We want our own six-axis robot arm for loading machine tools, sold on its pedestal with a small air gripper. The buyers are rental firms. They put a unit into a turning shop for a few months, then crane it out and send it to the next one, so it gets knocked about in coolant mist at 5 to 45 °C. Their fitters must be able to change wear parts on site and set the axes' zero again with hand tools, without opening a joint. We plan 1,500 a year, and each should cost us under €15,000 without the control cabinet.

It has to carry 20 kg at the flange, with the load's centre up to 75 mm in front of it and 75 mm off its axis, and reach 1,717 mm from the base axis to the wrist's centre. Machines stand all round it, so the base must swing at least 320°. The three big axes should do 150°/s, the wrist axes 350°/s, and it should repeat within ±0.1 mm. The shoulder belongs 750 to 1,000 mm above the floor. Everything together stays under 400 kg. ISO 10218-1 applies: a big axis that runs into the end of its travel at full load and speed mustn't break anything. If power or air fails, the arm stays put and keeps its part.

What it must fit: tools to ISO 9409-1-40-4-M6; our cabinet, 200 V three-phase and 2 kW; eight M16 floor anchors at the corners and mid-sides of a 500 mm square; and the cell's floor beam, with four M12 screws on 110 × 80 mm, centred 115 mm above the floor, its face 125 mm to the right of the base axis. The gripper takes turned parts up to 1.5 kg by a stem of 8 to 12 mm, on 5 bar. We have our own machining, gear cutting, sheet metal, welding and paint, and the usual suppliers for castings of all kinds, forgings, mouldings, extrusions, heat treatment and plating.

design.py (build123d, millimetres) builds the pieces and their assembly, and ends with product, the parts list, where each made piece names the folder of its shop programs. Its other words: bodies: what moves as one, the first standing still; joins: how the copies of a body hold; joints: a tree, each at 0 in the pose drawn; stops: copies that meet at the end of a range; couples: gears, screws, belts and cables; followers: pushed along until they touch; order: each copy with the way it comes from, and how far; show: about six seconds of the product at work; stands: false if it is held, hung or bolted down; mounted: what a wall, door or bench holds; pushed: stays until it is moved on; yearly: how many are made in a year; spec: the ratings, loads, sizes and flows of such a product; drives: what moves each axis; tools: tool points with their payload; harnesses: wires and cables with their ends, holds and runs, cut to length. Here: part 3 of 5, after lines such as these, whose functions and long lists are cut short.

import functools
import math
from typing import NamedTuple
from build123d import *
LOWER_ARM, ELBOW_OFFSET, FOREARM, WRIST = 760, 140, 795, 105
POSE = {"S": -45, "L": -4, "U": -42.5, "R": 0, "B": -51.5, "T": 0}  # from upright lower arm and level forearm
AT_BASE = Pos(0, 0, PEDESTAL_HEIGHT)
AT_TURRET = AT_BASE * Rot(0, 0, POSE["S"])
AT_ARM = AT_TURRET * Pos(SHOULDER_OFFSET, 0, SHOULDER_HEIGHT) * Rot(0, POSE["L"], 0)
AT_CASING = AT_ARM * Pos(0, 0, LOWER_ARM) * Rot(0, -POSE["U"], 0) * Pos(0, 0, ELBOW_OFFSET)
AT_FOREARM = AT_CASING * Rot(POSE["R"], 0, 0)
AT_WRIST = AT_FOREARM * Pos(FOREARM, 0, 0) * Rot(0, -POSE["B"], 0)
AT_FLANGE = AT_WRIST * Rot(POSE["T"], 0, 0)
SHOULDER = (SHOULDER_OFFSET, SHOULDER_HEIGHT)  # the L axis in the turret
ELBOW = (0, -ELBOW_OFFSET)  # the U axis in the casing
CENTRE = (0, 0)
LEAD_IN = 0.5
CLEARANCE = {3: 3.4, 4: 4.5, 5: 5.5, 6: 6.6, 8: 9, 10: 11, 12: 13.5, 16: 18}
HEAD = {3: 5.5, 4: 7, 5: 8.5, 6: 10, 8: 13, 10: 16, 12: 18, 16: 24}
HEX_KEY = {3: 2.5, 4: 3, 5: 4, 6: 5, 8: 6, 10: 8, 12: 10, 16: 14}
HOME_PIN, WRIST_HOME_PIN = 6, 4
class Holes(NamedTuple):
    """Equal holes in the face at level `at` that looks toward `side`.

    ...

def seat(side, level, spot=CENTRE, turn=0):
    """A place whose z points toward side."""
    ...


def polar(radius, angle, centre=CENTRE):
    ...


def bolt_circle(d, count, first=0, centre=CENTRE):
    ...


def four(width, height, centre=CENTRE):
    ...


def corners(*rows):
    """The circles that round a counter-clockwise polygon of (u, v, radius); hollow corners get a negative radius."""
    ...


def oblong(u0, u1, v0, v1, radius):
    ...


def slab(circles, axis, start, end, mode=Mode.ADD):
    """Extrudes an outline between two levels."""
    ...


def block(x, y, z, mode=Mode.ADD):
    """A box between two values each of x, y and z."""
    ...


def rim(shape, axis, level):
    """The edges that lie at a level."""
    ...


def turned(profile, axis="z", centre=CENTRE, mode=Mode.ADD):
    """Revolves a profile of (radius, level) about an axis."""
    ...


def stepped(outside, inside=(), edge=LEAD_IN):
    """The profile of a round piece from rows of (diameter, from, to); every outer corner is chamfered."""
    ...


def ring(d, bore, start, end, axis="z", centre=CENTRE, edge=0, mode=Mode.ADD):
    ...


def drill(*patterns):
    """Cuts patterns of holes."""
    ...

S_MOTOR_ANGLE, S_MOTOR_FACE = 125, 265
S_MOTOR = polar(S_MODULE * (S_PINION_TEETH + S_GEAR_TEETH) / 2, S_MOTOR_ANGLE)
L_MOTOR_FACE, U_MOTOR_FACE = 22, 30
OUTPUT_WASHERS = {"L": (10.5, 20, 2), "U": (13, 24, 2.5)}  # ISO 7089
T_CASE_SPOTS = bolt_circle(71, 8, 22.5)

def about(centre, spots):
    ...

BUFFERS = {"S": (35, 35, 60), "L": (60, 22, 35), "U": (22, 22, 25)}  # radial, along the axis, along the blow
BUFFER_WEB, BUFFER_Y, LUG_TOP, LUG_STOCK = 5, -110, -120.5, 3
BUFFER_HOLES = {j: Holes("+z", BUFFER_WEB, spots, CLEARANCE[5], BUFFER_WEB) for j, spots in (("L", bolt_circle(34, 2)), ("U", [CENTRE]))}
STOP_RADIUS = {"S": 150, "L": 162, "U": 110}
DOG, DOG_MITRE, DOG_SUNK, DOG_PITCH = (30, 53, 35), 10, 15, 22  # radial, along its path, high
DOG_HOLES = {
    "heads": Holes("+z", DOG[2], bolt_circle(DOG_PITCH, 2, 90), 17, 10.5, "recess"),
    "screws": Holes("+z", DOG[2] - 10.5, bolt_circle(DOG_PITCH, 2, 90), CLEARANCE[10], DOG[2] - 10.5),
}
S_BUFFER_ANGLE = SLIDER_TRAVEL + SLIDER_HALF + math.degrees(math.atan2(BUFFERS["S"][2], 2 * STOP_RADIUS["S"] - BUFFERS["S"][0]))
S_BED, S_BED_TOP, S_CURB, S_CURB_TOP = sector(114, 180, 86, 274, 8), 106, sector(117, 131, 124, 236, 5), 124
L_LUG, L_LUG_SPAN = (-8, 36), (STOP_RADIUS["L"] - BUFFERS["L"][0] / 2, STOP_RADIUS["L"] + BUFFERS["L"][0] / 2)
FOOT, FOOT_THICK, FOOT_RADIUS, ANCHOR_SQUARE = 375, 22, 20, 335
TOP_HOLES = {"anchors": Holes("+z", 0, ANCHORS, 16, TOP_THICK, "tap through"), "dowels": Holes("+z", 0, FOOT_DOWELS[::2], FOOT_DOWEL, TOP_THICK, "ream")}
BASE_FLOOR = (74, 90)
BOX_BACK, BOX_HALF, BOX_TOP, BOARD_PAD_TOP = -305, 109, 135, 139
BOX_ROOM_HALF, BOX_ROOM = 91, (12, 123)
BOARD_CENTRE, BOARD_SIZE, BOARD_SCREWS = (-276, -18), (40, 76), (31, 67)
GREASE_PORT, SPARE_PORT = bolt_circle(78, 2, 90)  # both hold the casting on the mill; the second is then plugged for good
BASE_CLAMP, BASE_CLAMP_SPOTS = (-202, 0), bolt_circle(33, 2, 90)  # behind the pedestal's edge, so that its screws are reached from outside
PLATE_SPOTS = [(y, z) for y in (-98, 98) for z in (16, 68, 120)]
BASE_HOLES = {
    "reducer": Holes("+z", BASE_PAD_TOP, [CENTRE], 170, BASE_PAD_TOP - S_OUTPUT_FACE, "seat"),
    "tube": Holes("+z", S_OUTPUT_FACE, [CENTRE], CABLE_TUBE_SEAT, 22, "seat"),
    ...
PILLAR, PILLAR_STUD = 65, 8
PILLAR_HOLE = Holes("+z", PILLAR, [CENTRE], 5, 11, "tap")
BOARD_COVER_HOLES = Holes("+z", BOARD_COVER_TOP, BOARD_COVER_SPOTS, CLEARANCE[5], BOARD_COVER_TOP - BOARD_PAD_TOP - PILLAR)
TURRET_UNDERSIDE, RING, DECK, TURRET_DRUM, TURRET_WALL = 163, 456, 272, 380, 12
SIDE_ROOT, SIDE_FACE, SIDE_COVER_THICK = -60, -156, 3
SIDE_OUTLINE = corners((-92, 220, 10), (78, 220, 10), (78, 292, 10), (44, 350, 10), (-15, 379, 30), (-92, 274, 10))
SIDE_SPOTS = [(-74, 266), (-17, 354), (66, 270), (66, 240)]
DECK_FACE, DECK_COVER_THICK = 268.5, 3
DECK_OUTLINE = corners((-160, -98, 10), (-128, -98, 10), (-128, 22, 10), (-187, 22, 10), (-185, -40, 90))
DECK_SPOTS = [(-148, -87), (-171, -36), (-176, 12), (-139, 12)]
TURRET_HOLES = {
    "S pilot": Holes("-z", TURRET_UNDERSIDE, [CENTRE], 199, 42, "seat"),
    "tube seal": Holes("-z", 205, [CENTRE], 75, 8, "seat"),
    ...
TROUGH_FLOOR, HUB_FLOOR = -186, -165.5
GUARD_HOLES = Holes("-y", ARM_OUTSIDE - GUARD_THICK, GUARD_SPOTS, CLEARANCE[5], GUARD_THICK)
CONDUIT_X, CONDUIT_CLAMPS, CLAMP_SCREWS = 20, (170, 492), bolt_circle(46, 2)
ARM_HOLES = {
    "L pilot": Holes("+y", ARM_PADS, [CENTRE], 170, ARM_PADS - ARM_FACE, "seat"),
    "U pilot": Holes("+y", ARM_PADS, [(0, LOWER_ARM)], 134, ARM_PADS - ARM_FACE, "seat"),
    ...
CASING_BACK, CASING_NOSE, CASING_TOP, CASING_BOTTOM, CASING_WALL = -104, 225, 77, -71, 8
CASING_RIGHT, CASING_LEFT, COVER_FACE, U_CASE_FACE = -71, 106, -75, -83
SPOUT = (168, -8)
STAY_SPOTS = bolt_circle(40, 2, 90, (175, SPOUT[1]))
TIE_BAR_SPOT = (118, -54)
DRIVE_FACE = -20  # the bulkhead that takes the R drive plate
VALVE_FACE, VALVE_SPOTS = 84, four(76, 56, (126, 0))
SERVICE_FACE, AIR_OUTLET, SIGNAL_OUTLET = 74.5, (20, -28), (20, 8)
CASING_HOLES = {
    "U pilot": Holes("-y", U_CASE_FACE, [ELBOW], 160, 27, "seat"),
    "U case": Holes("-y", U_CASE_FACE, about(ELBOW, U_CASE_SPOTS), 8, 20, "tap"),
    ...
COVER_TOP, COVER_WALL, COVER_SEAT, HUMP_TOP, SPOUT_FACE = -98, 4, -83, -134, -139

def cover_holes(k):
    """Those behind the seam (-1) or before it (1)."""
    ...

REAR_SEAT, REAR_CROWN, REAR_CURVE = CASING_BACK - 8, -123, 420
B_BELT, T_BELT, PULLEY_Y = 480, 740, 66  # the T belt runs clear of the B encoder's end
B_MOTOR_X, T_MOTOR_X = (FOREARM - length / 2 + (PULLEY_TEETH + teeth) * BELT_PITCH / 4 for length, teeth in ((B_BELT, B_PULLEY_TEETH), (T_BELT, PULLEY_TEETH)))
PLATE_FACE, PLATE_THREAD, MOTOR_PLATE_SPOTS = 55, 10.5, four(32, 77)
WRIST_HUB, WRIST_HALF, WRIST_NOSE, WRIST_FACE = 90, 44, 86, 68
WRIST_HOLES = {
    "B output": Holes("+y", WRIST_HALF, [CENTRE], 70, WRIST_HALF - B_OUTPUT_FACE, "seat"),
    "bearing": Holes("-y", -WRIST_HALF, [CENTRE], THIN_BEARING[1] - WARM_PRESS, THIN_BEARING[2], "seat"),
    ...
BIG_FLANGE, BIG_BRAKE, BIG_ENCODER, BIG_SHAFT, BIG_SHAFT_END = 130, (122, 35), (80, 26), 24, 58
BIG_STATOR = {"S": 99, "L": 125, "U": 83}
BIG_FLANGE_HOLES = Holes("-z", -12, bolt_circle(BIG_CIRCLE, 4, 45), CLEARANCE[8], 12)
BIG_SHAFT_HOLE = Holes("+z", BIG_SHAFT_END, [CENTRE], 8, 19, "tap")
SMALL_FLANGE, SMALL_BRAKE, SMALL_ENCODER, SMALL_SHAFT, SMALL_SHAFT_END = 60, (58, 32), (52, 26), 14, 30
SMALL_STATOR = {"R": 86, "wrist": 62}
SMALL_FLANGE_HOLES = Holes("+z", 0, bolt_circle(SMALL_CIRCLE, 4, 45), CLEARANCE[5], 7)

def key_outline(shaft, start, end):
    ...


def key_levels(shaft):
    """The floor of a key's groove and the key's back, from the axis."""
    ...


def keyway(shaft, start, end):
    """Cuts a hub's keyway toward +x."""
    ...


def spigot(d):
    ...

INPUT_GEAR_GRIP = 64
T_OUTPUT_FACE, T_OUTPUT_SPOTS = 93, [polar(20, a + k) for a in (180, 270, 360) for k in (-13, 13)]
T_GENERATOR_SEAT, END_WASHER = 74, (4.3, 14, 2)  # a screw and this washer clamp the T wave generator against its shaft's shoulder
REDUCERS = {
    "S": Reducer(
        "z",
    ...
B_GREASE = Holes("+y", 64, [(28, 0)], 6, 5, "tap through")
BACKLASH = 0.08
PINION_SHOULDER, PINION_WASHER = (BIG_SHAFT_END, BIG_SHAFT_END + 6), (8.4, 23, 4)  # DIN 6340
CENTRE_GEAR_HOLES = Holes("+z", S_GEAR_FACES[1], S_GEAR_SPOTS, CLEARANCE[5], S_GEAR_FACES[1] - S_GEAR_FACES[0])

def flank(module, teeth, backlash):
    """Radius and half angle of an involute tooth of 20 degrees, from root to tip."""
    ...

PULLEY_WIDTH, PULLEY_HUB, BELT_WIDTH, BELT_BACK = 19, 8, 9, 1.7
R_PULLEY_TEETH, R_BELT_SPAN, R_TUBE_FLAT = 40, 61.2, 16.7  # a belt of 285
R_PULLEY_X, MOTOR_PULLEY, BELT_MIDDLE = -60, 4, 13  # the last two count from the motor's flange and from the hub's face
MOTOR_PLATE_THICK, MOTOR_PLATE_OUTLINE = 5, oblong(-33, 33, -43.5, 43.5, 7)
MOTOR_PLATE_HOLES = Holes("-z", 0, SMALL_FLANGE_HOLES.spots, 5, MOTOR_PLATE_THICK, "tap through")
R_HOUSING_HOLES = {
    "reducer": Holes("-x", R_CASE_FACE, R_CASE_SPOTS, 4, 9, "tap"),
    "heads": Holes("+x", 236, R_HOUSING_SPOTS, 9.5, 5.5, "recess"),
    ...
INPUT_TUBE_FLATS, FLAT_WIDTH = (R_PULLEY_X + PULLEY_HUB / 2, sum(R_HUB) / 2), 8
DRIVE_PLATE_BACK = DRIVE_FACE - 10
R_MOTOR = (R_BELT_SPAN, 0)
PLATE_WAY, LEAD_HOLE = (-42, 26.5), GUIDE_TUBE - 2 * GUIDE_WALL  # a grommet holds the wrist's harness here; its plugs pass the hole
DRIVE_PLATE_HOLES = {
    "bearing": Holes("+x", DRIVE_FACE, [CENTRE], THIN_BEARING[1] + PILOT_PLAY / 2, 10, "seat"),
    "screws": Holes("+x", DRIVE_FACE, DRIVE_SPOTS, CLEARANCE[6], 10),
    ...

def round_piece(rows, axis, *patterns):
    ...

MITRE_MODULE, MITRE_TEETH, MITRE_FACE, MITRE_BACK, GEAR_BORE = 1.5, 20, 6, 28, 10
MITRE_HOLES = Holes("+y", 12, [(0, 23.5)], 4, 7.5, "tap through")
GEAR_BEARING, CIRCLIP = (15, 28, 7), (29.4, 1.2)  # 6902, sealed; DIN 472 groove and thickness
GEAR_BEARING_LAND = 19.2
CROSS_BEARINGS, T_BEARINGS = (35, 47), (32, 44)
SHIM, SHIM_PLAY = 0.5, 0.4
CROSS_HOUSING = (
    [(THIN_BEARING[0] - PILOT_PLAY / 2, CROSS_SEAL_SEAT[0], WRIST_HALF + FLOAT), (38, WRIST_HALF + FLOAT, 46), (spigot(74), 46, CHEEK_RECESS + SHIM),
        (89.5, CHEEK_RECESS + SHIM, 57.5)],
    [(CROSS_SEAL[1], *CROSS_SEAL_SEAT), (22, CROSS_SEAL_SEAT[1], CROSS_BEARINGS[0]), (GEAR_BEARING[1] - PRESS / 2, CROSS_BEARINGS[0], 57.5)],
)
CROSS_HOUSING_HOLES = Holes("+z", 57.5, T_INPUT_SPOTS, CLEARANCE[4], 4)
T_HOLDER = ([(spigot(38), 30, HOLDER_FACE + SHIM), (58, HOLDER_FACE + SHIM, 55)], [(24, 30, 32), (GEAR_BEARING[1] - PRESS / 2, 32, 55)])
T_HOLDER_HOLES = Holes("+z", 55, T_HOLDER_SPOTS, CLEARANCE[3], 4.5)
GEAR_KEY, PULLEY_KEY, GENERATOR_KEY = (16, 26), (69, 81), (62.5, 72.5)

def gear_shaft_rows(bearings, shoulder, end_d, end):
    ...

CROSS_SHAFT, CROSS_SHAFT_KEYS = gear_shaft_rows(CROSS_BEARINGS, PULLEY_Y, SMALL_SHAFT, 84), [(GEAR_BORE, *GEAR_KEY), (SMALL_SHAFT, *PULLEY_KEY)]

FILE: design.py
T_SHAFT_HOLE = Holes("+z", T_GENERATOR_SEAT - 0.3, [CENTRE], 4, 9, "tap")
T_SHAFT, T_SHAFT_KEYS = gear_shaft_rows(T_BEARINGS, 61, GEAR_BORE, T_SHAFT_HOLE.at), [(GEAR_BORE, *GEAR_KEY), (GEAR_BORE, *GENERATOR_KEY)]


def circlip_groove(bearings):
    start = bearings[1] + GEAR_BEARING[2]
    return CIRCLIP[0], start, start + CIRCLIP[1] + 0.1


def bearing_housing(rows, bearings, holes):
    d, start, end = circlip_groove(bearings)
    with BuildPart() as housing:
        turned(stepped(*rows))
        ring(d, 0, start, end, mode=Mode.SUBTRACT)
        drill(holes)
    return housing.part


def make_cross_housing():
    return bearing_housing(CROSS_HOUSING, CROSS_BEARINGS, CROSS_HOUSING_HOLES)


def make_t_holder():
    return bearing_housing(T_HOLDER, T_BEARINGS, T_HOLDER_HOLES)


def shim_diameters(rows):
    *_, (pilot, _, _), (flange, _, _) = rows[0]
    return flange - SHIM_PLAY, round(pilot) + SHIM_PLAY


def shim(rows, holes):
    with BuildPart() as sheet:
        ring(*shim_diameters(rows), 0, SHIM)
        drill(holes._replace(at=SHIM))
    return sheet.part


def make_cross_shim():
    return shim(CROSS_HOUSING, CROSS_HOUSING_HOLES)


def make_t_shim():
    return shim(T_HOLDER, T_HOLDER_HOLES)


def gear_shaft(rows, keys, *patterns):
    with BuildPart() as shaft:
        turned(stepped(*rows))
        for key in keys:
            slab(key_outline(*key), "x", key_levels(key[0])[0], key[0] / 2, Mode.SUBTRACT)
        drill(*patterns)
    return shaft.part


def make_cross_shaft():
    return gear_shaft(CROSS_SHAFT, CROSS_SHAFT_KEYS)


def make_t_shaft():
    return gear_shaft(T_SHAFT, T_SHAFT_KEYS, T_SHAFT_HOLE)


def make_key(shaft, span):
    with BuildPart() as key:
        slab(key_outline(shaft, 0, span[1] - span[0]), "x", *key_levels(shaft))
    return key.part


def make_mitre_gear():
    """The tooth's form is that of the spur gear on the back cone."""
    radius, slant = MITRE_MODULE * MITRE_TEETH / 2, math.sqrt(0.5)
    cone = radius / slant
    side, toe = flank(MITRE_MODULE, MITRE_TEETH / slant, BACKLASH), 1 - MITRE_FACE / cone

    def on_back_cone(r, angle=0):
        u, v = polar(r, angle)
        return Vector(radius + (u - cone) * slant, v, radius - (u - cone) * slant)

    side = [(side[0][0] - 0.6, side[0][1]), *side[1:]]
    heel = [on_back_cone(r, -a) for r, a in side] + [on_back_cone(r, a) for r, a in side[::-1]]
    root = on_back_cone(cone - 1.25 * MITRE_MODULE)
    near, far = root * (toe - 0.01), root * 1.01
    with BuildPart() as tooth:
        loft([Face(Wire.make_polygon([p * k for p in heel])) for k in (toe, 1)], ruled=True)
    with BuildPart() as gear:
        turned([(GEAR_BORE / 2, near.Z), (near.X, near.Z), (far.X, far.Z), (12, 18), (12, MITRE_BACK), (GEAR_BORE / 2, MITRE_BACK)])
        with PolarLocations(0, MITRE_TEETH):
            add(tooth.part)
        keyway(GEAR_BORE, 0, MITRE_BACK)
        drill(MITRE_HOLES)
    return gear.part


# ================================================================ wrist cap and tool flange
WRIST_CAP = ([(88, WRIST_FACE + 0.5, 100)], [(79, WRIST_FACE + 0.5, 76), (61, 76, 100)])
UNION_STAY, T_HOME = (0, -39), (96.5, 0)
WRIST_CAP_HOLES = {
    "heads": Holes("+x", 100, T_CASE_SPOTS, 8, 4.5, "recess"),
    "screws": Holes("+x", 95.5, T_CASE_SPOTS, CLEARANCE[4], 19.5),
    "stay": Holes("+x", 100, [UNION_STAY], 4, 10, "tap"),
    "home": Holes("+y", 44, [T_HOME], WRIST_HOME_PIN, 14, "ream"),
}
TOOL_FLANGE, TOOL_SPOTS = ([(50, T_OUTPUT_FACE, WRIST)], [(25, T_OUTPUT_FACE, WRIST)]), bolt_circle(40, 4, 45)  # ISO 9409-1-40-4-M6
TOOL_FLANGE_HOLES = {
    "heads": Holes("+x", WRIST, T_OUTPUT_SPOTS, 7.5, 4.5, "recess"),
    "screws": Holes("+x", WRIST - 4.5, T_OUTPUT_SPOTS, CLEARANCE[4], 7.5),
    "tool": Holes("+x", WRIST, TOOL_SPOTS, 6, WRIST - T_OUTPUT_FACE, "tap through"),
    "dowel": Holes("+x", WRIST, [(0, 20)], 6, WRIST - T_OUTPUT_FACE, "ream"),
    "home": Holes("+y", 25, [T_HOME], WRIST_HOME_PIN, 2, "dowel"),
}


def make_wrist_cap():
    return round_piece(WRIST_CAP, "x", *WRIST_CAP_HOLES.values())


def make_tool_flange():
    return round_piece(TOOL_FLANGE, "x", *TOOL_FLANGE_HOLES.values())


# ================================================================ connector plate, sockets and battery
PLATE_THICK = 4
PLATE_OUTSIDE, PLATE_OUTLINE = BOX_BACK - PLATE_THICK, oblong(-105, 105, 3, 132, 4)
POWER_SOCKET, ENCODER_SOCKET = (-62, 60), (-10, 60)
SOCKET_SPOTS = four(32, 83)  # heavy-duty connector, size 10B
SOCKET_WINDOWS = [oblong(y - 17.5, y + 17.5, z - 30, z + 30, 3) for y, z in (POWER_SOCKET, ENCODER_SOCKET)]
SOCKET_HEIGHT, SOCKET_DEPTH, HOOD_END, HOOD_OUTLET = 24, 16, 108, -17
GLAND_THREAD, GLAND_FLATS = 32, 36  # M32 x 1.5 to EN 62444: it clamps cables of 15 to 23
GREASE_INLET, ELBOW_OUTLET = (70, 114), (-18, 0, 20)
HOOD_PIN, HOOD_PIN_SPOT = 5, (24, 32)
SIGNAL_INLET, AIR_INLET, EARTH = (-12, 116), (40, 114), (-62, 115)
LOCK_WASHER, EARTH_LUG = (4.3, 8, 0.5), 0.5  # the lug lies between washer and screw head
BATTERY, BATTERY_SIZE, CLIP_THICK, CLIP_WIDTH, CLIP_SPAN, CLIP_SCREWS = (53, 56), (15, 30, 52), 1, 16, 66, 54
BATTERY_PAD, PAD_SQUEEZED, CLIP_PLAY, CLIP_TAB_END = (14, 40, 3), 2, 0.8, 5
CLIP_HEIGHT, CLIP_INSIDE, CLIP_LENGTH = BATTERY_SIZE[0] + PAD_SQUEEZED, BATTERY_SIZE[1] + CLIP_PLAY, BATTERY_SIZE[2] + CLIP_PLAY
CLIP_HOLES = Holes("+z", CLIP_THICK, [(-CLIP_SCREWS / 2, 0), (CLIP_SCREWS / 2, 0)], CLEARANCE[4], CLIP_THICK)
# The battery comes out with a hatch, while the connector plate stays on
HATCH_OUTSIDE, HATCH_SPOTS = PLATE_OUTSIDE - PLATE_THICK, bolt_circle(82, 2, 90, BATTERY)
HATCH_OUTLINE, HATCH_WINDOW = (corners(*[(y, z, 4) for y, z in four(*size, BATTERY)]) for size in ((70, 94), (60, 70)))
HATCH_HOLES = {
    "screws": Holes("-x", HATCH_OUTSIDE, HATCH_SPOTS, CLEARANCE[4], PLATE_THICK),
    "clip": Holes("+x", PLATE_OUTSIDE, bolt_circle(CLIP_SCREWS, 2, 90, BATTERY), 4, PLATE_THICK, "tap through"),
}
PLATE_HOLES = {
    "screws": Holes("-x", PLATE_OUTSIDE, PLATE_SPOTS, CLEARANCE[5], PLATE_THICK),
    "sockets": Holes("-x", PLATE_OUTSIDE, about(POWER_SOCKET, SOCKET_SPOTS) + about(ENCODER_SOCKET, SOCKET_SPOTS), 4, PLATE_THICK, "tap through"),
    "hatch": Holes("-x", PLATE_OUTSIDE, HATCH_SPOTS, 4, PLATE_THICK, "tap through"),
    "earth": Holes("-x", PLATE_OUTSIDE, [EARTH], 4, PLATE_THICK, "tap through"),
    "inlets": Holes("-x", PLATE_OUTSIDE, [SIGNAL_INLET, AIR_INLET, GREASE_INLET], 12, PLATE_THICK, "tap through", 1),
}


def make_connector_plate():
    with BuildPart() as plate:
        slab(PLATE_OUTLINE, "x", PLATE_OUTSIDE, BOX_BACK)
        for window in (*SOCKET_WINDOWS, HATCH_WINDOW):
            slab(window, "x", PLATE_OUTSIDE, BOX_BACK, Mode.SUBTRACT)
        drill(*PLATE_HOLES.values())
    return plate.part


def make_battery_hatch():
    with BuildPart() as hatch:
        slab(HATCH_OUTLINE, "x", HATCH_OUTSIDE, PLATE_OUTSIDE)
        drill(*HATCH_HOLES.values())
    return hatch.part


def make_base_socket():
    """Bulkhead housing with its insert and locking levers, flange on z = 0."""
    edge, level = HOOD_PIN_SPOT[0] + HOOD_PIN / 2, HOOD_PIN_SPOT[1]
    hook = [(edge + 2, 6), (edge + 2, level + 6), (edge + 1, level + 6), (edge - 0.5, level + 1.6), (edge, level + 0.7), (edge, 14)]
    with BuildPart() as socket:
        slab(oblong(-21.5, 21.5, -46.5, 46.5, 5), "z", 0, 4)
        slab(oblong(-21.5, 21.5, -36.5, 36.5, 5), "z", 4, SOCKET_HEIGHT)
        slab(oblong(-17, 17, -29, 29, 3), "z", -SOCKET_DEPTH, SOCKET_HEIGHT + 12)
        for k in (-1, 1):
            with BuildSketch(Plane.YZ.offset(k * 22)):
                Polygon(*hook, *[(-y, z) for y, z in hook[::-1]], align=None)
            extrude(amount=k * 1.5)
            for y in (-12, 12):
                ring(6, 0, k * 20, k * 24, "x", (y, 10))
        drill(Holes("+z", 4, SOCKET_SPOTS, CLEARANCE[4], 4))
    return socket.part


def make_hood():
    with BuildPart() as hood:
        slab(oblong(-21.5, 21.5, -38, 38, 6), "z", SOCKET_HEIGHT, 80)
        slab(corners((-50, 10, 2), (50, 10, 2), (50, 46, 2), (16, 76, 12), (-50, 76, 2)), "x", -30, 30, Mode.INTERSECT)
        turned(stepped([(40, 70, 82), (GLAND_THREAD, 82, HOOD_END)], edge=1), centre=(0, HOOD_OUTLET))
        with Locations((0, HOOD_OUTLET)):
            add([hexagon(GLAND_FLATS, 82, 87), hexagon(GLAND_FLATS, 91, HOOD_END - 4)])
        for k in (-1, 1):
            ring(HOOD_PIN, 0, -24, 24, "x", (k * HOOD_PIN_SPOT[0], HOOD_PIN_SPOT[1]))
        slab(oblong(-17, 17, -29, 29, 3), "z", SOCKET_HEIGHT, SOCKET_HEIGHT + 12, Mode.SUBTRACT)
    return hood.part


AIR_HOSE, SUPPLY_HOSE, SUPPLY_BORE = 4, 8, 5
FITTING_ENDS, SIGNAL_PLUG_START, SIGNAL_PLUG_END = (-14, 16), 6, 50

def bulkhead(nose):
    """A fitting with an M12 x 1 thread that points to -z."""
    with BuildPart() as fitting:
        turned(stepped([(12, FITTING_ENDS[0], 2), (nose, 2, FITTING_ENDS[1])]))
        add(hexagon(17, 0, 5))
    return fitting.part


def make_air_fitting(bore):
    with BuildPart() as fitting:
        add(bulkhead(14))
        ring(bore, 0, *FITTING_ENDS, mode=Mode.SUBTRACT)
    return fitting.part


def make_grease_nipple():
    """Head to DIN 71412."""
    with BuildPart() as nipple:
        add(bulkhead(6.5))
        ring(2, 0, *FITTING_ENDS, mode=Mode.SUBTRACT)
    return nipple.part


NIPPLE_THREAD = 5.5


def make_wrist_nipple():
    """DIN 71412 A, M6."""
    with BuildPart() as nipple:
        turned(stepped([(6, -NIPPLE_THREAD, 1), (4.8, 1, 5), (6.5, 5, 8)], [(2, -NIPPLE_THREAD, 8)]))
        add(hexagon(7, 0, 3))
        ring(2, 0, 0, 3, mode=Mode.SUBTRACT)
    return nipple.part


def make_grease_elbow():
    reach, _, height = ELBOW_OUTLET
    with BuildPart() as elbow:
        turned(stepped([(10, -10, 2), (12, 2, height + 7)]))
        add(hexagon(14, 0, 6))
        ring(11, 0, reach, 0, "x", (0, height))
        ring(4, 0, -10, height + 3, mode=Mode.SUBTRACT)
        ring(3.5, 0, reach, 0, "x", (0, height), mode=Mode.SUBTRACT)
    return elbow.part


def make_signal_socket():
    return bulkhead(12)


def make_signal_plug():
    with BuildPart() as plug:
        turned(stepped([(16, SIGNAL_PLUG_START, 20), (14, 20, 40), (9, 40, SIGNAL_PLUG_END)],
            [(12, SIGNAL_PLUG_START, FITTING_ENDS[1]), (0, FITTING_ENDS[1], SIGNAL_PLUG_END)]))
    return plug.part


def make_battery_pack():
    thick, wide, tall = BATTERY_SIZE
    with BuildPart() as pack:
        slab([(k * (wide - thick) / 2, thick / 2, thick / 2) for k in (-1, 1)], "y", -tall / 2, tall / 2)
        fillet(rim(pack, "y", -tall / 2) + rim(pack, "y", tall / 2), 1.5)
    return pack.part


def make_battery_pad():
    with BuildPart() as pad:
        Box(*BATTERY_PAD, align=(Align.CENTER, Align.CENTER, Align.MIN))
    return pad.part


def bent_strip(plane, half_section, inner, outer, width):
    """Extrudes a symmetric strip of the clip's sheet; inner and outer count the corners of its bends."""
    with BuildPart() as strip:
        with BuildSketch(plane) as section:
            Polygon(*half_section, *[(-u, v) for u, v in half_section[::-1]], align=None)
            for radius, bend in ((CLIP_THICK, inner), (2 * CLIP_THICK, outer)):
                fillet([v for v in section.vertices() if (round(abs(v.X), 3), round(v.Y, 3)) in [half_section[k] for k in bend]], radius)
        extrude(amount=width / 2, both=True)
    return strip.part


def make_battery_clip():
    """A stiff hat section across the pack, and a tab down each of its ends; the foam pad does the pressing."""
    t, high, half, end, long = CLIP_THICK, CLIP_HEIGHT, CLIP_INSIDE / 2, CLIP_SPAN / 2, CLIP_LENGTH / 2
    with BuildPart() as clip:
        add(bent_strip(Plane.XZ, [(half, high), (half, 0), (end, 0), (end, t), (half + t, t), (half + t, high + t)], (0, 4), (1, 5), CLIP_WIDTH))
        add(bent_strip(Plane.YZ, [(long, high), (long, CLIP_TAB_END), (long + t, CLIP_TAB_END), (long + t, high + t)], (0,), (3,), CLIP_WIDTH))
        drill(CLIP_HOLES)
    return clip.part


BOARD_THICK, SPACER, BOARD_HOLE = 1.6, 5, 3.2


def make_battery_board():
    with BuildPart() as board:
        with BuildSketch():
            Rectangle(*BOARD_SIZE)
            with GridLocations(*BOARD_SCREWS, 2, 2):
                Circle(BOARD_HOLE / 2, mode=Mode.SUBTRACT)
        extrude(amount=BOARD_THICK)
    return board.part


# ================================================================ turret covers and what holds the harness
CONDUIT, CONDUIT_BORE, CONDUIT_START = 35, 26, (6, 303)
GROMMETS = {"Turret": (12.5, 36), "Casing": (7.5, 36), "Lead": (8, LEAD_HOLE), "Tube": (18, LEAD_HOLE)}  # bore and hole
SIDE_COVER_OUTLINE = [(u, v, r - 3) for u, v, r in SIDE_OUTLINE]
SIDE_COVER_OVAL = [(-2, 288, 23), (12, 308, 28)]
SIDE_COVER_HOLES = Holes("-y", SIDE_FACE - SIDE_COVER_THICK, SIDE_SPOTS, CLEARANCE[6], SIDE_COVER_THICK)
DECK_COVER_OUTLINE = [(u, v, r - 0.5) for u, v, r in DECK_OUTLINE]
DECK_COVER_HOLES = Holes("+z", DECK_FACE + DECK_COVER_THICK, DECK_SPOTS, CLEARANCE[5], DECK_COVER_THICK)
# Four equal clamps hold the conduit: one at each end and two in the arm. Their ribs lock into its corrugation
CLAMP_WIDTH, CLAMP_LENGTH, CLAMP_CENTRE, CLAMP_TOP, CLAMP_GAP = 56, 20, 22, 30, 1
CLAMP_RIB, CLAMP_RIB_WIDTH, CLAMP_RIBS = 32.5, 1.2, (-4, 4)
BRACKET_THICK, BRACKET_BAR = 4, 20
BRACKET_FOOT, BRACKET_STEP, BRACKET_FACE, BRACKET_TOP, BRACKET_END = 250, CONDUIT_START[1] - CLAMP_CENTRE, -124, 336, -55
BRACKET_CLAMP = (CONDUIT_START[0], -138)
BRACKET_HOLES = Holes("+z", BRACKET_STEP, about(BRACKET_CLAMP, CLAMP_SCREWS), 5, BRACKET_THICK, "tap through")
STAY_TOE, STAY_FACE, STAY_CLAMP = 168, SPOUT[0] + CLAMP_CENTRE, (-114, SPOUT[1])
STAY_TOP = STAY_CLAMP[0] - CLAMP_LENGTH / 2
STAY_HOLES = {
    "foot": Holes("-y", COVER_FACE - BRACKET_THICK, STAY_SPOTS, CLEARANCE[5], BRACKET_THICK),
    "clamp": Holes("-x", STAY_FACE, about(STAY_CLAMP, [spot[::-1] for spot in CLAMP_SCREWS]), 5, BRACKET_THICK, "tap through"),
}
TIE_BAR_THICK, TIE_BAR_WIDTH, TIE_BAR_TOE, TIE_BAR_TOP, TIE_BAR_END = 2, 12, -61, -41, -15
TIE_BAR_HOLE = Holes("-y", COVER_FACE - TIE_BAR_THICK, [TIE_BAR_SPOT], CLEARANCE[5], TIE_BAR_THICK)


def make_side_cover():
    with BuildPart() as cover:
        slab(SIDE_COVER_OUTLINE, "y", SIDE_COVER_HOLES.at, SIDE_FACE)
        slab(SIDE_COVER_OVAL, "y", SIDE_COVER_HOLES.at, SIDE_FACE, Mode.SUBTRACT)
        drill(SIDE_COVER_HOLES)
    return cover.part


def make_deck_cover():
    with BuildPart() as cover:
        slab(DECK_COVER_OUTLINE, "z", DECK_FACE, DECK_COVER_HOLES.at)
        drill(DECK_COVER_HOLES)
    return cover.part


BRACKET_SHOULDER = (312, 324)  # between these heights it narrows to the bar


def make_conduit_bracket():
    """Spot-welded behind the side cover: its shelf carries the clamp of the conduit's end, and the harness is tied to its bar."""
    t, x = BRACKET_THICK, CONDUIT_START[0]
    outer = [(SIDE_FACE, BRACKET_STEP), (BRACKET_FACE + t, BRACKET_STEP - t), (BRACKET_FACE, BRACKET_TOP)]
    inner = [(SIDE_FACE + t, BRACKET_STEP - t), (BRACKET_FACE, BRACKET_STEP), (BRACKET_FACE + t, BRACKET_TOP - t)]
    with BuildPart() as bracket:
        with BuildSketch(Plane.YZ.offset(x)) as section:
            Polygon((SIDE_FACE, BRACKET_FOOT), (SIDE_FACE + t, BRACKET_FOOT), inner[0], outer[1], inner[2], (BRACKET_END, BRACKET_TOP - t),
                    (BRACKET_END, BRACKET_TOP), outer[2], inner[1], outer[0], align=None)
            for radius, bend in ((t, inner), (2 * t, outer)):
                fillet([v for v in section.vertices() if (round(v.X, 3), round(v.Y, 3)) in bend], radius)
        extrude(amount=CLAMP_WIDTH / 2, both=True)
        with BuildSketch(Plane.XZ):
            right = [(CLAMP_WIDTH / 2, BRACKET_FOOT), (CLAMP_WIDTH / 2, BRACKET_SHOULDER[0]), (BRACKET_BAR / 2, BRACKET_SHOULDER[1]),
                (BRACKET_BAR / 2, BRACKET_TOP)]
            Polygon(*[(x + u, z) for u, z in right], *[(x - u, z) for u, z in right[::-1]], align=None)
            with Locations(CONDUIT_START):
                Circle(LEAD_HOLE / 2, mode=Mode.SUBTRACT)
        extrude(amount=-SIDE_FACE, mode=Mode.INTERSECT)
        drill(BRACKET_HOLES)
    return bracket.part


def make_conduit_stay():
    """An angle on the casing, under the covers: it carries the clamp of the conduit's other end."""
    t = BRACKET_THICK
    inner, outer = (STAY_FACE, COVER_FACE - t), (STAY_FACE + t, COVER_FACE)
    with BuildPart() as stay:
        with BuildSketch(Plane.XY.offset(SPOUT[1])) as section:
            Polygon((STAY_TOE, COVER_FACE), (STAY_TOE, inner[1]), inner, (STAY_FACE, STAY_TOP), (outer[0], STAY_TOP), outer, align=None)
            for radius, corner in ((t, inner), (2 * t, outer)):
                fillet(section.vertices().sort_by_distance(corner)[0], radius)
        extrude(amount=CLAMP_WIDTH / 2, both=True)
        drill(*STAY_HOLES.values())
    return stay.part


def make_tie_bar():
    """It reaches in over the sill of the casing's window; the U motor's branch is tied to it, under the R guard."""
    t = TIE_BAR_THICK
    inner, outer = (COVER_FACE, TIE_BAR_TOP - t), (COVER_FACE - t, TIE_BAR_TOP)
    with BuildPart() as bar:
        with BuildSketch(Plane.YZ.offset(TIE_BAR_SPOT[0])) as section:
            Polygon((COVER_FACE, TIE_BAR_TOE), inner, (TIE_BAR_END, inner[1]), (TIE_BAR_END, TIE_BAR_TOP), outer, (outer[0], TIE_BAR_TOE), align=None)
            for radius, corner in ((t, inner), (2 * t, outer)):
                fillet(section.vertices().sort_by_distance(corner)[0], radius)
        extrude(amount=TIE_BAR_WIDTH / 2, both=True)
        drill(TIE_BAR_HOLE)
    return bar.part


def make_grommet(bore, hole):
    """A push-in sleeve, its collar on z = 0; in the hole its two ribs squeeze the wall by a tenth."""
    rib = hole + round((hole - bore) / 9, 1)
    with BuildPart() as grommet:
        turned(stepped([(hole, -8, -7), (rib, -7, -5), (hole, -5, -4), (rib, -4, -2), (hole, -2, 0), (hole + 6, 0, 3)], [(bore, -8, 3)], 0.3))
    return grommet.part


# Each clamp is a saddle and a cap, which two screws draw together; its bore is under the size of what it holds
CLAMP_SQUEEZE, HARNESS, BASE_CLAMP_HALF = 0.5, 18, 18
CONDUIT_CLAMP_HOLES = Holes("+z", CLAMP_TOP, CLAMP_SCREWS, CLEARANCE[5], CLAMP_TOP)
HARNESS_SADDLE_HOLES = Holes("-z", -BASE_CLAMP_HALF, BASE_CLAMP_SPOTS, CLEARANCE[6], BASE_CLAMP_HALF)
HARNESS_CLAMP_HOLES = Holes("-z", 0, BASE_CLAMP_SPOTS, 6, 12, "tap")


def conduit_bore():
    with BuildPart() as bore:
        ring(CONDUIT - CLAMP_SQUEEZE, 0, -CLAMP_LENGTH, CLAMP_LENGTH, "y", (0, CLAMP_CENTRE))
        for y in CLAMP_RIBS:
            ring(CONDUIT, CLAMP_RIB, y - CLAMP_RIB_WIDTH / 2, y + CLAMP_RIB_WIDTH / 2, "y", (0, CLAMP_CENTRE), mode=Mode.SUBTRACT)
    return bore.part


def make_conduit_saddle():
    with BuildPart() as saddle:
        Box(CLAMP_WIDTH, CLAMP_LENGTH, CLAMP_CENTRE - CLAMP_GAP / 2, align=(Align.CENTER, Align.CENTER, Align.MIN))
        add(conduit_bore(), mode=Mode.SUBTRACT)
        drill(CONDUIT_CLAMP_HOLES)
    return saddle.part


def make_conduit_clamp():
    with BuildPart() as cap:
        Box(CLAMP_WIDTH, CLAMP_LENGTH, CLAMP_TOP, align=(Align.CENTER, Align.CENTER, Align.MIN))
        ring(2 * CLAMP_CENTRE + 2, 0, -CLAMP_LENGTH / 2, CLAMP_LENGTH / 2, "y", (0, CLAMP_CENTRE))
        split(bisect_by=Plane.XY.offset(CLAMP_CENTRE + CLAMP_GAP / 2))
        add(conduit_bore(), mode=Mode.SUBTRACT)
        drill(Holes("+z", 2 * CLAMP_TOP, CLAMP_SCREWS, 9, CLAMP_TOP, "recess"), CONDUIT_CLAMP_HOLES)
    return cap.part


def harness_clamp_half(side, holes):
    with BuildPart() as half:
        slab(oblong(-10, 10, -25, 25, 2), "z", *sorted((0, side * BASE_CLAMP_HALF)))
        ring(HARNESS - CLAMP_SQUEEZE, 0, -10, 10, "x", mode=Mode.SUBTRACT)
        drill(holes)
    return half.part


def make_harness_saddle():
    return harness_clamp_half(-1, HARNESS_SADDLE_HOLES)


def make_harness_clamp():
    return harness_clamp_half(1, HARNESS_CLAMP_HOLES)


def make_eye_bolt():
    """DIN 580, M16."""
    with BuildPart() as eye:
        turned([(0, -27), (7, -27), (8, -26), (8, 0), (17.5, 0), (17.5, 5), (10.5, 12), (0, 12)])
        with Locations((0, 0, 32)):
            Torus(24.5, 7, rotation=(0, 90, 0))
    return eye.part


# ================================================================ valve and hose rod
VALVE_PLATE_THICK = 8
VALVE_PLATE_TOP, VALVE_PLATE_OUTLINE = VALVE_FACE + VALVE_PLATE_THICK, oblong(50, 200, -42, 42, 6)
ROD, ROD_FOOT, ROD_HEIGHT, ROD_BEND, ROD_END = 15, (183, -22), 157, 24, 578  # 150 N at its tip make 180 MPa
MANIFOLD, MANIFOLD_TOP, PORT_HEIGHT = (95, 157), 120, 104
SOLENOID_LEAD = (82, 0, 150)
VALVE_PLATE_HOLES = {
    "screws": Holes("+z", VALVE_PLATE_TOP, VALVE_SPOTS, CLEARANCE[6], VALVE_PLATE_THICK),
    "rod": Holes("+z", VALVE_PLATE_TOP, [ROD_FOOT], ROD + 0.4, VALVE_PLATE_THICK),
    "valve": Holes("+z", VALVE_PLATE_TOP, [(104, -15), (148, 15)], 4, VALVE_PLATE_THICK, "tap through"),
}


def make_valve_plate():
    with BuildPart() as plate:
        slab(VALVE_PLATE_OUTLINE, "z", VALVE_FACE, VALVE_PLATE_TOP)
        drill(*VALVE_PLATE_HOLES.values())
    return plate.part


def make_hose_rod():
    x, y = ROD_FOOT
    with BuildPart() as rod:
        with BuildLine():
            FilletPolyline((x, y, VALVE_FACE), (x, y, ROD_HEIGHT), (ROD_END, y, ROD_HEIGHT), radius=ROD_BEND)
        with BuildSketch(Plane((x, y, VALVE_FACE))):
            Circle(ROD / 2)
        sweep()
    return rod.part


def make_manifold():
    with BuildPart() as manifold:
        slab(oblong(*MANIFOLD, -20, 20, 2), "z", VALVE_PLATE_TOP, MANIFOLD_TOP)
        for x in (118, 136):
            ring(11, 0, -34, -19, "y", (x, PORT_HEIGHT), edge=1)  # silencers
        drill(Holes("+z", MANIFOLD_TOP, VALVE_PLATE_HOLES["valve"].spots, CLEARANCE[4], MANIFOLD_TOP - VALVE_PLATE_TOP))
    return manifold.part


def make_solenoid_valve():
    with BuildPart() as valve:
        slab(oblong(98, 152, -9, 9, 1.5), "z", MANIFOLD_TOP, 144)
        slab(oblong(72, 99, -8, 8, 2), "z", MANIFOLD_TOP + 2, SOLENOID_LEAD[2])
        ring(6, 0, 143, 147, centre=(108, 0))  # manual override
    return valve.part


# ================================================================ tool
UNION_FACE, UNION_PORTS, POST_END = 148, (123, 40), 208
POST_SPOTS, BRACKET_SPOTS = bolt_circle(58, 4), bolt_circle(34, 4, 45)
UNION_DOWEL, BRACKET_DOWEL = polar(29, 247.5), (0, 17)
UNION_HOLES = Holes("+x", UNION_FACE, POST_SPOTS, 5, 10, "tap through")
TOOL_POST = ([(spigot(25), UNION_FACE - 3, UNION_FACE), (68, UNION_FACE, 156), (46, 156, POST_END), (spigot(20), POST_END, POST_END + 3)], [])
TOOL_POST_HOLES = {
    "union": Holes("-x", UNION_FACE, POST_SPOTS, CLEARANCE[5], 8),
    "union dowel": Holes("-x", UNION_FACE, [UNION_DOWEL], 5, 8, "ream"),
    "bracket": Holes("+x", POST_END, BRACKET_SPOTS, 5, 12, "tap"),
    "bracket dowel": Holes("+x", POST_END, [BRACKET_DOWEL], 5, 7, "dowel"),
}
GRIPPER, GRIPPER_X, GRIPPER_ENDS, JAW_TOP, JAW_SPAN, JAW_STROKE = 62, 213, (58, 102), 108, (8, 28), 4
TOOL_BRACKET_HALF = 27
TOOL_BRACKET_OUTLINE = corners((POST_END, -44, 2), (226, -44, 4), (246, -6, 8), (246, GRIPPER_ENDS[0], 3), (182, GRIPPER_ENDS[0], 2), (182, 46, 2),
    (POST_END, 46, 8.5))
GRIPPER_HOLES = Holes("-z", GRIPPER_ENDS[0], [(192, -14), (192, 14)], 5, 10, "tap")
TOOL_BRACKET_HOLES = {
    "pilot": Holes("-x", POST_END, [CENTRE], 20, 4, "seat"),
    "dowel": Holes("-x", POST_END, [BRACKET_DOWEL], 5, 6, "dowel"),
    "heads": Holes("+x", 246, BRACKET_SPOTS, 10, 28, "recess"),
    "screws": Holes("+x", 218, BRACKET_SPOTS, CLEARANCE[5], 10),
    "gripper pilot": Holes("+z", GRIPPER_ENDS[0], [(GRIPPER_X, 0)], 20, 3, "seat"),
    "gripper": Holes("+z", GRIPPER_ENDS[0], GRIPPER_HOLES.spots, CLEARANCE[5], 12),
}
JAW_HOLES = Holes("+z", JAW_TOP, [(0, 17), (0, 24)], 3, 7, "tap")
FINGER_HALF, FINGER_FACE, VEE, VEE_LEVEL = 6, 4.5, 5, 120  # the vees centre a stem of 8 to 12 across
FINGER_ROOT = 2.3  # the radius in the vee and behind the foot
FINGER_HOLES = Holes("-z", JAW_TOP, JAW_HOLES.spots, CLEARANCE[3], 5)


def make_union_rotor():
    with BuildPart() as rotor:
        turned(stepped([(spigot(25), WRIST - 4, WRIST), (52, WRIST, 138), (68, 138, UNION_FACE)], [(0, WRIST - 4, 144), (25, 144, UNION_FACE)]), "x")
        drill(UNION_HOLES, Holes("+x", UNION_FACE, TOOL_SPOTS, 11, 8, "recess"), Holes("+x", UNION_FACE, TOOL_SPOTS, CLEARANCE[6], UNION_FACE - WRIST))
        drill(Holes("-x", WRIST, TOOL_FLANGE_HOLES["dowel"].spots, 6.05, 9, "blind"), Holes("+x", UNION_FACE, [UNION_DOWEL], 5, 5, "dowel"))
    return rotor.part


def make_union_ring():
    with BuildPart() as still:
        ring(70, 52.1, 107, 137.9, "x", edge=1)
        block((100, 112), (-5, 5), (-44, -32))  # the stay
        slab(oblong(110, 136, -8, 8, 3), "y", 30, UNION_PORTS[1])  # it takes the hoses
        drill(Holes("+x", 112, [UNION_STAY], CLEARANCE[4], 12))
    return still.part


def make_tool_post():
    return round_piece(TOOL_POST, "x", *TOOL_POST_HOLES.values())


def make_tool_bracket():
    with BuildPart() as bracket:
        slab(TOOL_BRACKET_OUTLINE, "y", -TOOL_BRACKET_HALF, TOOL_BRACKET_HALF)
        drill(*TOOL_BRACKET_HOLES.values())
    return bracket.part


def make_gripper_body():
    low, high = GRIPPER_ENDS
    with BuildPart() as body:
        turned(stepped([(spigot(20), low - 2.5, low), (GRIPPER, low, high - 8), (GRIPPER - 4, high - 8, high)]), centre=(GRIPPER_X, 0))
        block((GRIPPER_X - 6.05, GRIPPER_X + 6.05), (-40, 40), (high - 8, high), Mode.SUBTRACT)
        block((GRIPPER_X - 9.05, GRIPPER_X + 9.05), (-40, 40), (high - 12.05, high - 7.95), Mode.SUBTRACT)
        drill(GRIPPER_HOLES)
    return body.part


def make_gripper_jaw():
    high = GRIPPER_ENDS[1]
    with BuildPart() as jaw:
        block((-6, 6), JAW_SPAN, (high - 8, JAW_TOP))
        block((-9, 9), JAW_SPAN, (high - 12, high - 8))
        drill(JAW_HOLES)
    return jaw.part


def finger_outline(root=FINGER_ROOT):
    return corners(
        (FINGER_FACE, JAW_TOP, 0.5), (28, JAW_TOP, 0.5), (28, JAW_TOP + 5, 0.5), (12, JAW_TOP + 5, root), (12, 128, 2), (FINGER_FACE, 128, 0.5),
        (FINGER_FACE, VEE_LEVEL + VEE, 0.5), (FINGER_FACE + VEE, VEE_LEVEL, root), (FINGER_FACE, VEE_LEVEL - VEE, 0.5),
    )


def make_finger():
    with BuildPart() as finger:
        slab(finger_outline(), "x", -FINGER_HALF, FINGER_HALF)
        drill(FINGER_HOLES)
    return finger.part


# ================================================================ standard parts
@functools.cache
def make_screw(size):
    """ISO 4762."""
    d, length = map(int, size[1:].split("x"))
    with BuildPart() as screw:
        turned([(0, -length), (d / 2 - 0.5, -length), (d / 2, 0.5 - length), (d / 2, 0), (HEAD[d] / 2, 0), (HEAD[d] / 2, 0.9 * d),
            (HEAD[d] / 2 - 0.09 * d, d), (0, d)])
        with BuildSketch(Plane.XY.offset(d)):
            RegularPolygon(HEX_KEY[d] / 2, 6, major_radius=False)
        extrude(amount=-0.55 * d, mode=Mode.SUBTRACT)
    return screw.part


def make_set_screw(d, length):
    """ISO 4026."""
    with BuildPart() as screw:
        turned([(0, -length), (d / 2 - 0.5, -length), (d / 2, 0.5 - length), (d / 2, 0), (0, 0)])
        with BuildSketch():
            RegularPolygon(d / 4, 6, major_radius=False)
        extrude(amount=-0.39 * min(length, 1.25 * d), mode=Mode.SUBTRACT)
    return screw.part


def make_key_plug():
    """DIN 910, M10 x 1."""
    with BuildPart() as plug:
        turned(stepped([(10, -CASING_WALL, 0), (14, 0, 3)]))
        add(hexagon(10, 3, 9))
    return plug.part


def hexagon(across, start, end):
    with BuildPart() as bar:
        with BuildSketch(Plane.XY.offset(start)):
            RegularPolygon(across / 2, 6, major_radius=False)
        extrude(amount=end - start)
    return bar.part


def make_dowel(d, length):
    """ISO 2338."""
    with BuildPart() as dowel:
        turned(stepped([(d, 0, length)], edge=d / 10))
    return dowel.part


def make_pillar():
    with BuildPart() as pillar:
        add(hexagon(8, 0, PILLAR))
        ring(5, 0, -PILLAR_STUD, 1, edge=LEAD_IN)
        drill(PILLAR_HOLE)
    return pillar.part


def make_ring(bore, outside, width):
    with BuildPart() as plain:
        ring(outside, bore, 0, width)
    return plain.part


def make_lock_washer():
    """DIN 6797 A: its teeth bite through the plating."""
    with BuildPart() as washer:
        add(make_ring(*LOCK_WASHER))
        with PolarLocations(LOCK_WASHER[1] / 2, 8):
            Box(1.8, 1.2, 2, mode=Mode.SUBTRACT)
    return washer.part


def raceway(size, play=0):
    """Where the two halves of a ball bearing meet; the inner one takes in the row of balls."""
    bore, outside, width = size
    shoulder, track = (bore / 2 + share * (outside - bore) / 2 + play for share in (0.32, 0.72))
    return [(shoulder, 0), (shoulder, width / 4 - play), (track, width / 3 - play), (track, width * 2 / 3 + play), (shoulder, width * 3 / 4 + play),
        (shoulder, width)]


def make_inner_ring(size):
    with BuildPart() as inner:
        turned([(size[0] / 2, 0), *raceway(size), (size[0] / 2, size[2])])
    return inner.part


def make_outer_ring(size):
    with BuildPart() as outer:
        ring(size[1], size[0], 0, size[2], edge=0.3)
        turned([(0, 0), *raceway(size, 0.04), (0, size[2])], mode=Mode.SUBTRACT)
    return outer.part


def make_gear_bearing_outer():
    with BuildPart() as outer:
        ring(GEAR_BEARING[1], 0, 0, GEAR_BEARING[2], edge=0.3)
        ring(GEAR_BEARING_LAND + 0.1, 0, 0, GEAR_BEARING[2], mode=Mode.SUBTRACT)
    return outer.part


def make_lip_seal(shaft, bore, width):
    """DIN 3760 A, at its free sizes: the lip is under the shaft's size, the rim over the bore's."""
    r, out = shaft / 2 - 0.3, bore / 2 + 0.15
    with BuildPart() as seal:
        turned([(r + 1, 0), (out, 0), (out, width), (out - 1.5, width), (out - 1.5, 1.5), (r + 2.5, 1.5), (r + 2, width - 1), (r, width - 2), (r, width - 3)])
    return seal.part


def make_circlip():
    with BuildPart() as clip:
        ring(CIRCLIP[0], 24, 0, CIRCLIP[1])
        block((0, 20), (-3, 3), (0, 2), Mode.SUBTRACT)
    return clip.part


# ================================================================ places
AT_MOTOR = {
    "S": AT_TURRET * seat("-z", S_MOTOR_FACE, S_MOTOR, 90 - S_MOTOR_ANGLE),
    "L": AT_TURRET * seat("-y", L_MOTOR_FACE, SHOULDER, 180),
    "U": AT_CASING * seat("-y", U_MOTOR_FACE, ELBOW),
    "R": AT_CASING * seat("-x", DRIVE_PLATE_BACK, R_MOTOR),
    "B": AT_FOREARM * seat("+y", PLATE_FACE, (B_MOTOR_X, 0)),
    "T": AT_FOREARM * seat("-y", -PLATE_FACE, (T_MOTOR_X, 0)),
}
STATOR = {**BIG_STATOR, "R": SMALL_STATOR["R"], "B": SMALL_STATOR["wrist"], "T": SMALL_STATOR["wrist"]}
SOCKET_TURN = {"R": 231, "B": 200, "T": 180}
AT_BRAKE = {j: at * Pos(0, 0, -STATOR[j]) * Rot(0, 0, SOCKET_TURN.get(j, 0)) for j, at in AT_MOTOR.items()}
AT_ENCODER = {j: at * Pos(0, 0, -(BIG_BRAKE if j in BIG_STATOR else SMALL_BRAKE)[1]) * Rot(0, 0, -35 * (j == "S")) for j, at in AT_BRAKE.items()}
AT_POWER_PLUG = {j: AT_BRAKE[j] * Pos(0, 0, -BIG_BRAKE[1] / 2) * Rot(90 * (j == "S"), 0, 0) for j in BIG_STATOR}
AT_ENCODER_PLUG = {j: AT_ENCODER[j] * Pos(0, 0, -BIG_ENCODER[1] / 2) * Rot(90 * (j == "S"), 0, 0) for j in BIG_STATOR}
AT_S_GEAR = AT_TURRET * Rot(0, 0, S_MOTOR_ANGLE)
AT_FORK = AT_FOREARM * Pos(FOREARM, 0, 0)
AT_CROSS = AT_FORK * seat("-y", 0)
AT_CROSS_SHAFT = AT_CROSS * Rot(0, 0, POSE["B"] + 180 / MITRE_TEETH)
AT_T_SHAFT = AT_WRIST * seat("+x", 0)
AT_B_INPUT = AT_FORK * seat("+y", 0)
AT_PULLEY = [AT_MOTOR[j] * Pos(0, 0, MOTOR_PULLEY) for j in "RBT"] + [at * seat("-z", PULLEY_Y + PULLEY_WIDTH) for at in (AT_CROSS_SHAFT, AT_B_INPUT)]
AT_R_PULLEY = AT_CASING * seat("+x", R_PULLEY_X)
AT_GEAR_BEARING = [at * Pos(0, 0, z) for at, levels in ((AT_CROSS, CROSS_BEARINGS), (AT_T_SHAFT, T_BEARINGS)) for z in levels]
AT_SOCKET = [AT_BASE * seat("-x", PLATE_OUTSIDE, spot, 180) for spot in (POWER_SOCKET, ENCODER_SOCKET)]
AT_SIGNAL = [AT_BASE * seat("-x", PLATE_OUTSIDE, SIGNAL_INLET), AT_CASING * seat("+z", SERVICE_FACE, SIGNAL_OUTLET)]
AT_AIR = [AT_BASE * seat("-x", PLATE_OUTSIDE, AIR_INLET), AT_CASING * seat("+z", SERVICE_FACE, AIR_OUTLET)]
AT_NIPPLE, AT_GREASE_ELBOW = AT_BASE * seat("-x", PLATE_OUTSIDE, GREASE_INLET), AT_BASE * seat("-z", BASE_FLOOR[0], GREASE_PORT)
AT_BATTERY = AT_BASE * seat("+x", PLATE_OUTSIDE, BATTERY, 90)
AT_BASE_CLAMP = AT_BASE * Pos(*BASE_CLAMP, BOX_ROOM[0] + BASE_CLAMP_HALF)
AT_CLAMP = [
    *[AT_ARM * seat("-y", TROUGH_FLOOR, (CONDUIT_X, z)) for z in CONDUIT_CLAMPS],
    AT_TURRET * seat("+z", BRACKET_STEP, BRACKET_CLAMP), AT_CASING * seat("-x", STAY_FACE, STAY_CLAMP, 90),
]
AT_DOG = AT_TURRET * seat("-z", TURRET_UNDERSIDE + DOG_SUNK, (STOP_RADIUS["S"], 0))
AT_BUFFER = {
    "S": [AT_BASE * Rot(0, 0, 180 + k * S_BUFFER_ANGLE) * seat("+y", -BUFFERS["S"][2] / 2, (STOP_RADIUS["S"], S_BED_TOP + BUFFERS["S"][1] / 2)) for k in (-1, 1)],
    "L": [AT_ARM * seat(side, x, (BUFFER_Y, STOP_RADIUS["L"]), 90) for side, x in zip(("-x", "+x"), L_LUG)],
    "U": [AT_CASING * seat(holes.side, holes.at, *holes.spots) for holes in (CASING_HOLES["upper buffer"], CASING_HOLES["lower buffer"])],
}
AT_JAW = [AT_FLANGE * Pos(GRIPPER_X, 0, 0) * Rot(0, 0, turn) for turn in (0, 180)]
AT_GREASE = [
    frame * seat(holes.side, holes.at, spot)
    for frame, holes in ((AT_TURRET, TURRET_HOLES["L grease"]), (AT_ARM, ARM_HOLES["grease"]), (AT_CASING, CASING_HOLES["U grease"]),
        (AT_BASE, BASE_HOLES["grease"]._replace(spots=[SPARE_PORT])), (AT_TURRET, TURRET_HOLES["S grease"]))
    for spot in holes.spots
]
AT_SMALL_PLUG = [
    frame * seat(holes.side, holes.at, *holes.spots) * Pos(0, 0, 1)
    for frame, holes in ((AT_CASING, CASING_HOLES["R inlet"]), (AT_CASING, CASING_HOLES["R outlet"]), (AT_FORK, B_GREASE), (AT_WRIST, WRIST_HOLES["T outlet"]))
]
SET_SCREW = 6
AT_SET_SCREW = [
    *[at * seat("+y", SMALL_SHAFT / 2 + SET_SCREW, (0, PULLEY_HUB / 2)) for at in AT_PULLEY],
    *[AT_CASING * seat("+z", R_TUBE_FLAT + SET_SCREW, (x, 0)) for x in INPUT_TUBE_FLATS],
    *[at * seat("+y", GEAR_BORE / 2 + SET_SCREW, MITRE_HOLES.spots[0]) for at in (AT_CROSS_SHAFT, AT_T_SHAFT)],
]


class Screws(NamedTuple):
    """The screws of a pattern of holes; their heads bear `lift` above the holes' mouths."""

    size: str
    body: str
    frame: Location
    holes: Holes
    lift: float = 0


# All are of class 12.9; screws, set screws and nuts are fitted with threadlocker, plugs with thread sealant.
# Liquid gasket closes the faces of the reducers, the large motors and the covers, and the R housing's seat
SCREWS = {
    "anchors": Screws("M16x45", "base", AT_BASE, TOP_HOLES["anchors"], FOOT_THICK + 2),
    "connector plate": Screws("M5x12", "base", AT_BASE, PLATE_HOLES["screws"]),
    "sockets": Screws("M4x8", "base", AT_BASE, PLATE_HOLES["sockets"], 4),
    "battery clip": Screws("M4x5", "base", AT_BASE, HATCH_HOLES["clip"], CLIP_THICK),

    "hatch": Screws("M4x8", "base", AT_BASE, HATCH_HOLES["screws"]),
    "earth": Screws("M4x5", "base", AT_BASE, PLATE_HOLES["earth"]._replace(side="+x", at=BOX_BACK), LOCK_WASHER[2] + EARTH_LUG),
    "board": Screws("M3x12", "base", AT_BASE, BASE_HOLES["board"], SPACER + BOARD_THICK),
    "board cover": Screws("M5x16", "base", AT_BASE, BOARD_COVER_HOLES),
    "harness clamp": Screws("M6x35", "base", AT_BASE, BASE_HOLES["clamp"]),
    "S output": Screws("M12x40", "base", AT_BASE, BASE_HOLES["heads"], -BASE_HOLES["heads"].depth),
    "S case": Screws("M10x40", "turret", AT_TURRET, REDUCERS["S"].case_holes),
    "centre gear": Screws("M5x25", "S input", AT_S_GEAR, CENTRE_GEAR_HOLES),
    "pinion": Screws("M8x25", "S rotor", AT_MOTOR["S"], BIG_SHAFT_HOLE._replace(at=PINION_SHOULDER[1]), PINION_WASHER[2]),
    "S motor": Screws("M8x25", "turret", AT_MOTOR["S"], BIG_FLANGE_HOLES),
    "side cover": Screws("M6x12", "turret", AT_TURRET, SIDE_COVER_HOLES),
    "deck cover": Screws("M5x10", "turret", AT_TURRET, DECK_COVER_HOLES),
    "L case": Screws("M10x40", "turret", AT_TURRET, TURRET_HOLES["L case"], REDUCERS["L"].case_holes.depth),
    "L motor": Screws("M8x25", "turret", AT_MOTOR["L"], BIG_FLANGE_HOLES),
    **{f"{j} input": Screws("M8x80", f"{j} rotor", AT_MOTOR[j], BIG_SHAFT_HOLE, INPUT_GEAR_GRIP) for j in "LU"},
    "L output": Screws("M10x55", "lower arm", AT_ARM, ARM_HOLES["L output"], OUTPUT_WASHERS["L"][2]),
    "U output": Screws("M12x55", "lower arm", AT_ARM, ARM_HOLES["U output"], OUTPUT_WASHERS["U"][2]),
    "dog": Screws("M10x40", "turret", AT_DOG, DOG_HOLES["screws"]),
    **{f"{j} buffer {k}": Screws("M5x16", body, at, BUFFER_HOLES[j]) for j, body in (("L", "lower arm"), ("U", "casing")) for k, at in enumerate(AT_BUFFER[j], 1)},
    **{f"conduit clamp {k}": Screws("M5x40" if body == "lower arm" else "M5x35", body, at, CONDUIT_CLAMP_HOLES)
        for k, (body, at) in enumerate(zip(("lower arm", "lower arm", "turret", "casing"), AT_CLAMP), 1)},
    "arm guard": Screws("M5x10", "lower arm", AT_ARM, GUARD_HOLES),
    "conduit stay": Screws("M5x12", "casing", AT_CASING, STAY_HOLES["foot"]),
    "tie bar": Screws("M5x12", "casing", AT_CASING, TIE_BAR_HOLE),
    "U case": Screws("M8x40", "casing", AT_CASING, CASING_HOLES["U case"], REDUCERS["U"].case_holes.depth),
    "U motor": Screws("M8x25", "casing", AT_MOTOR["U"], BIG_FLANGE_HOLES),
    "R case": Screws("M4x25", "casing", AT_CASING, REDUCERS["R"].case_holes),
    "R housing": Screws("M5x16", "casing", AT_CASING, R_HOUSING_HOLES["screws"]),
    "drive plate": Screws("M6x20", "casing", AT_CASING, CASING_HOLES["drive plate"], DRIVE_FACE - DRIVE_PLATE_BACK),
    "R motor": Screws("M5x12", "casing", AT_MOTOR["R"], MOTOR_PLATE_HOLES, SMALL_FLANGE_HOLES.depth),
    "R plate": Screws("M4x14", "casing", AT_CASING, DRIVE_PLATE_HOLES["motor plate"], MOTOR_PLATE_THICK),
    **{name: Screws("M5x16", "casing", AT_CASING, cover_holes(k)._replace(side="-y", at=COVER_SEAT)) for name, k in (("casing cover", -1), ("gland cover", 1))},
    "rear cover": Screws("M5x16", "casing", AT_CASING, CASING_HOLES["rear cover"], CASING_BACK - REAR_SEAT),
    "valve plate": Screws("M6x16", "casing", AT_CASING, VALVE_PLATE_HOLES["screws"]),
    "manifold": Screws("M4x35", "casing", AT_CASING, VALVE_PLATE_HOLES["valve"], MANIFOLD_TOP - VALVE_PLATE_TOP),
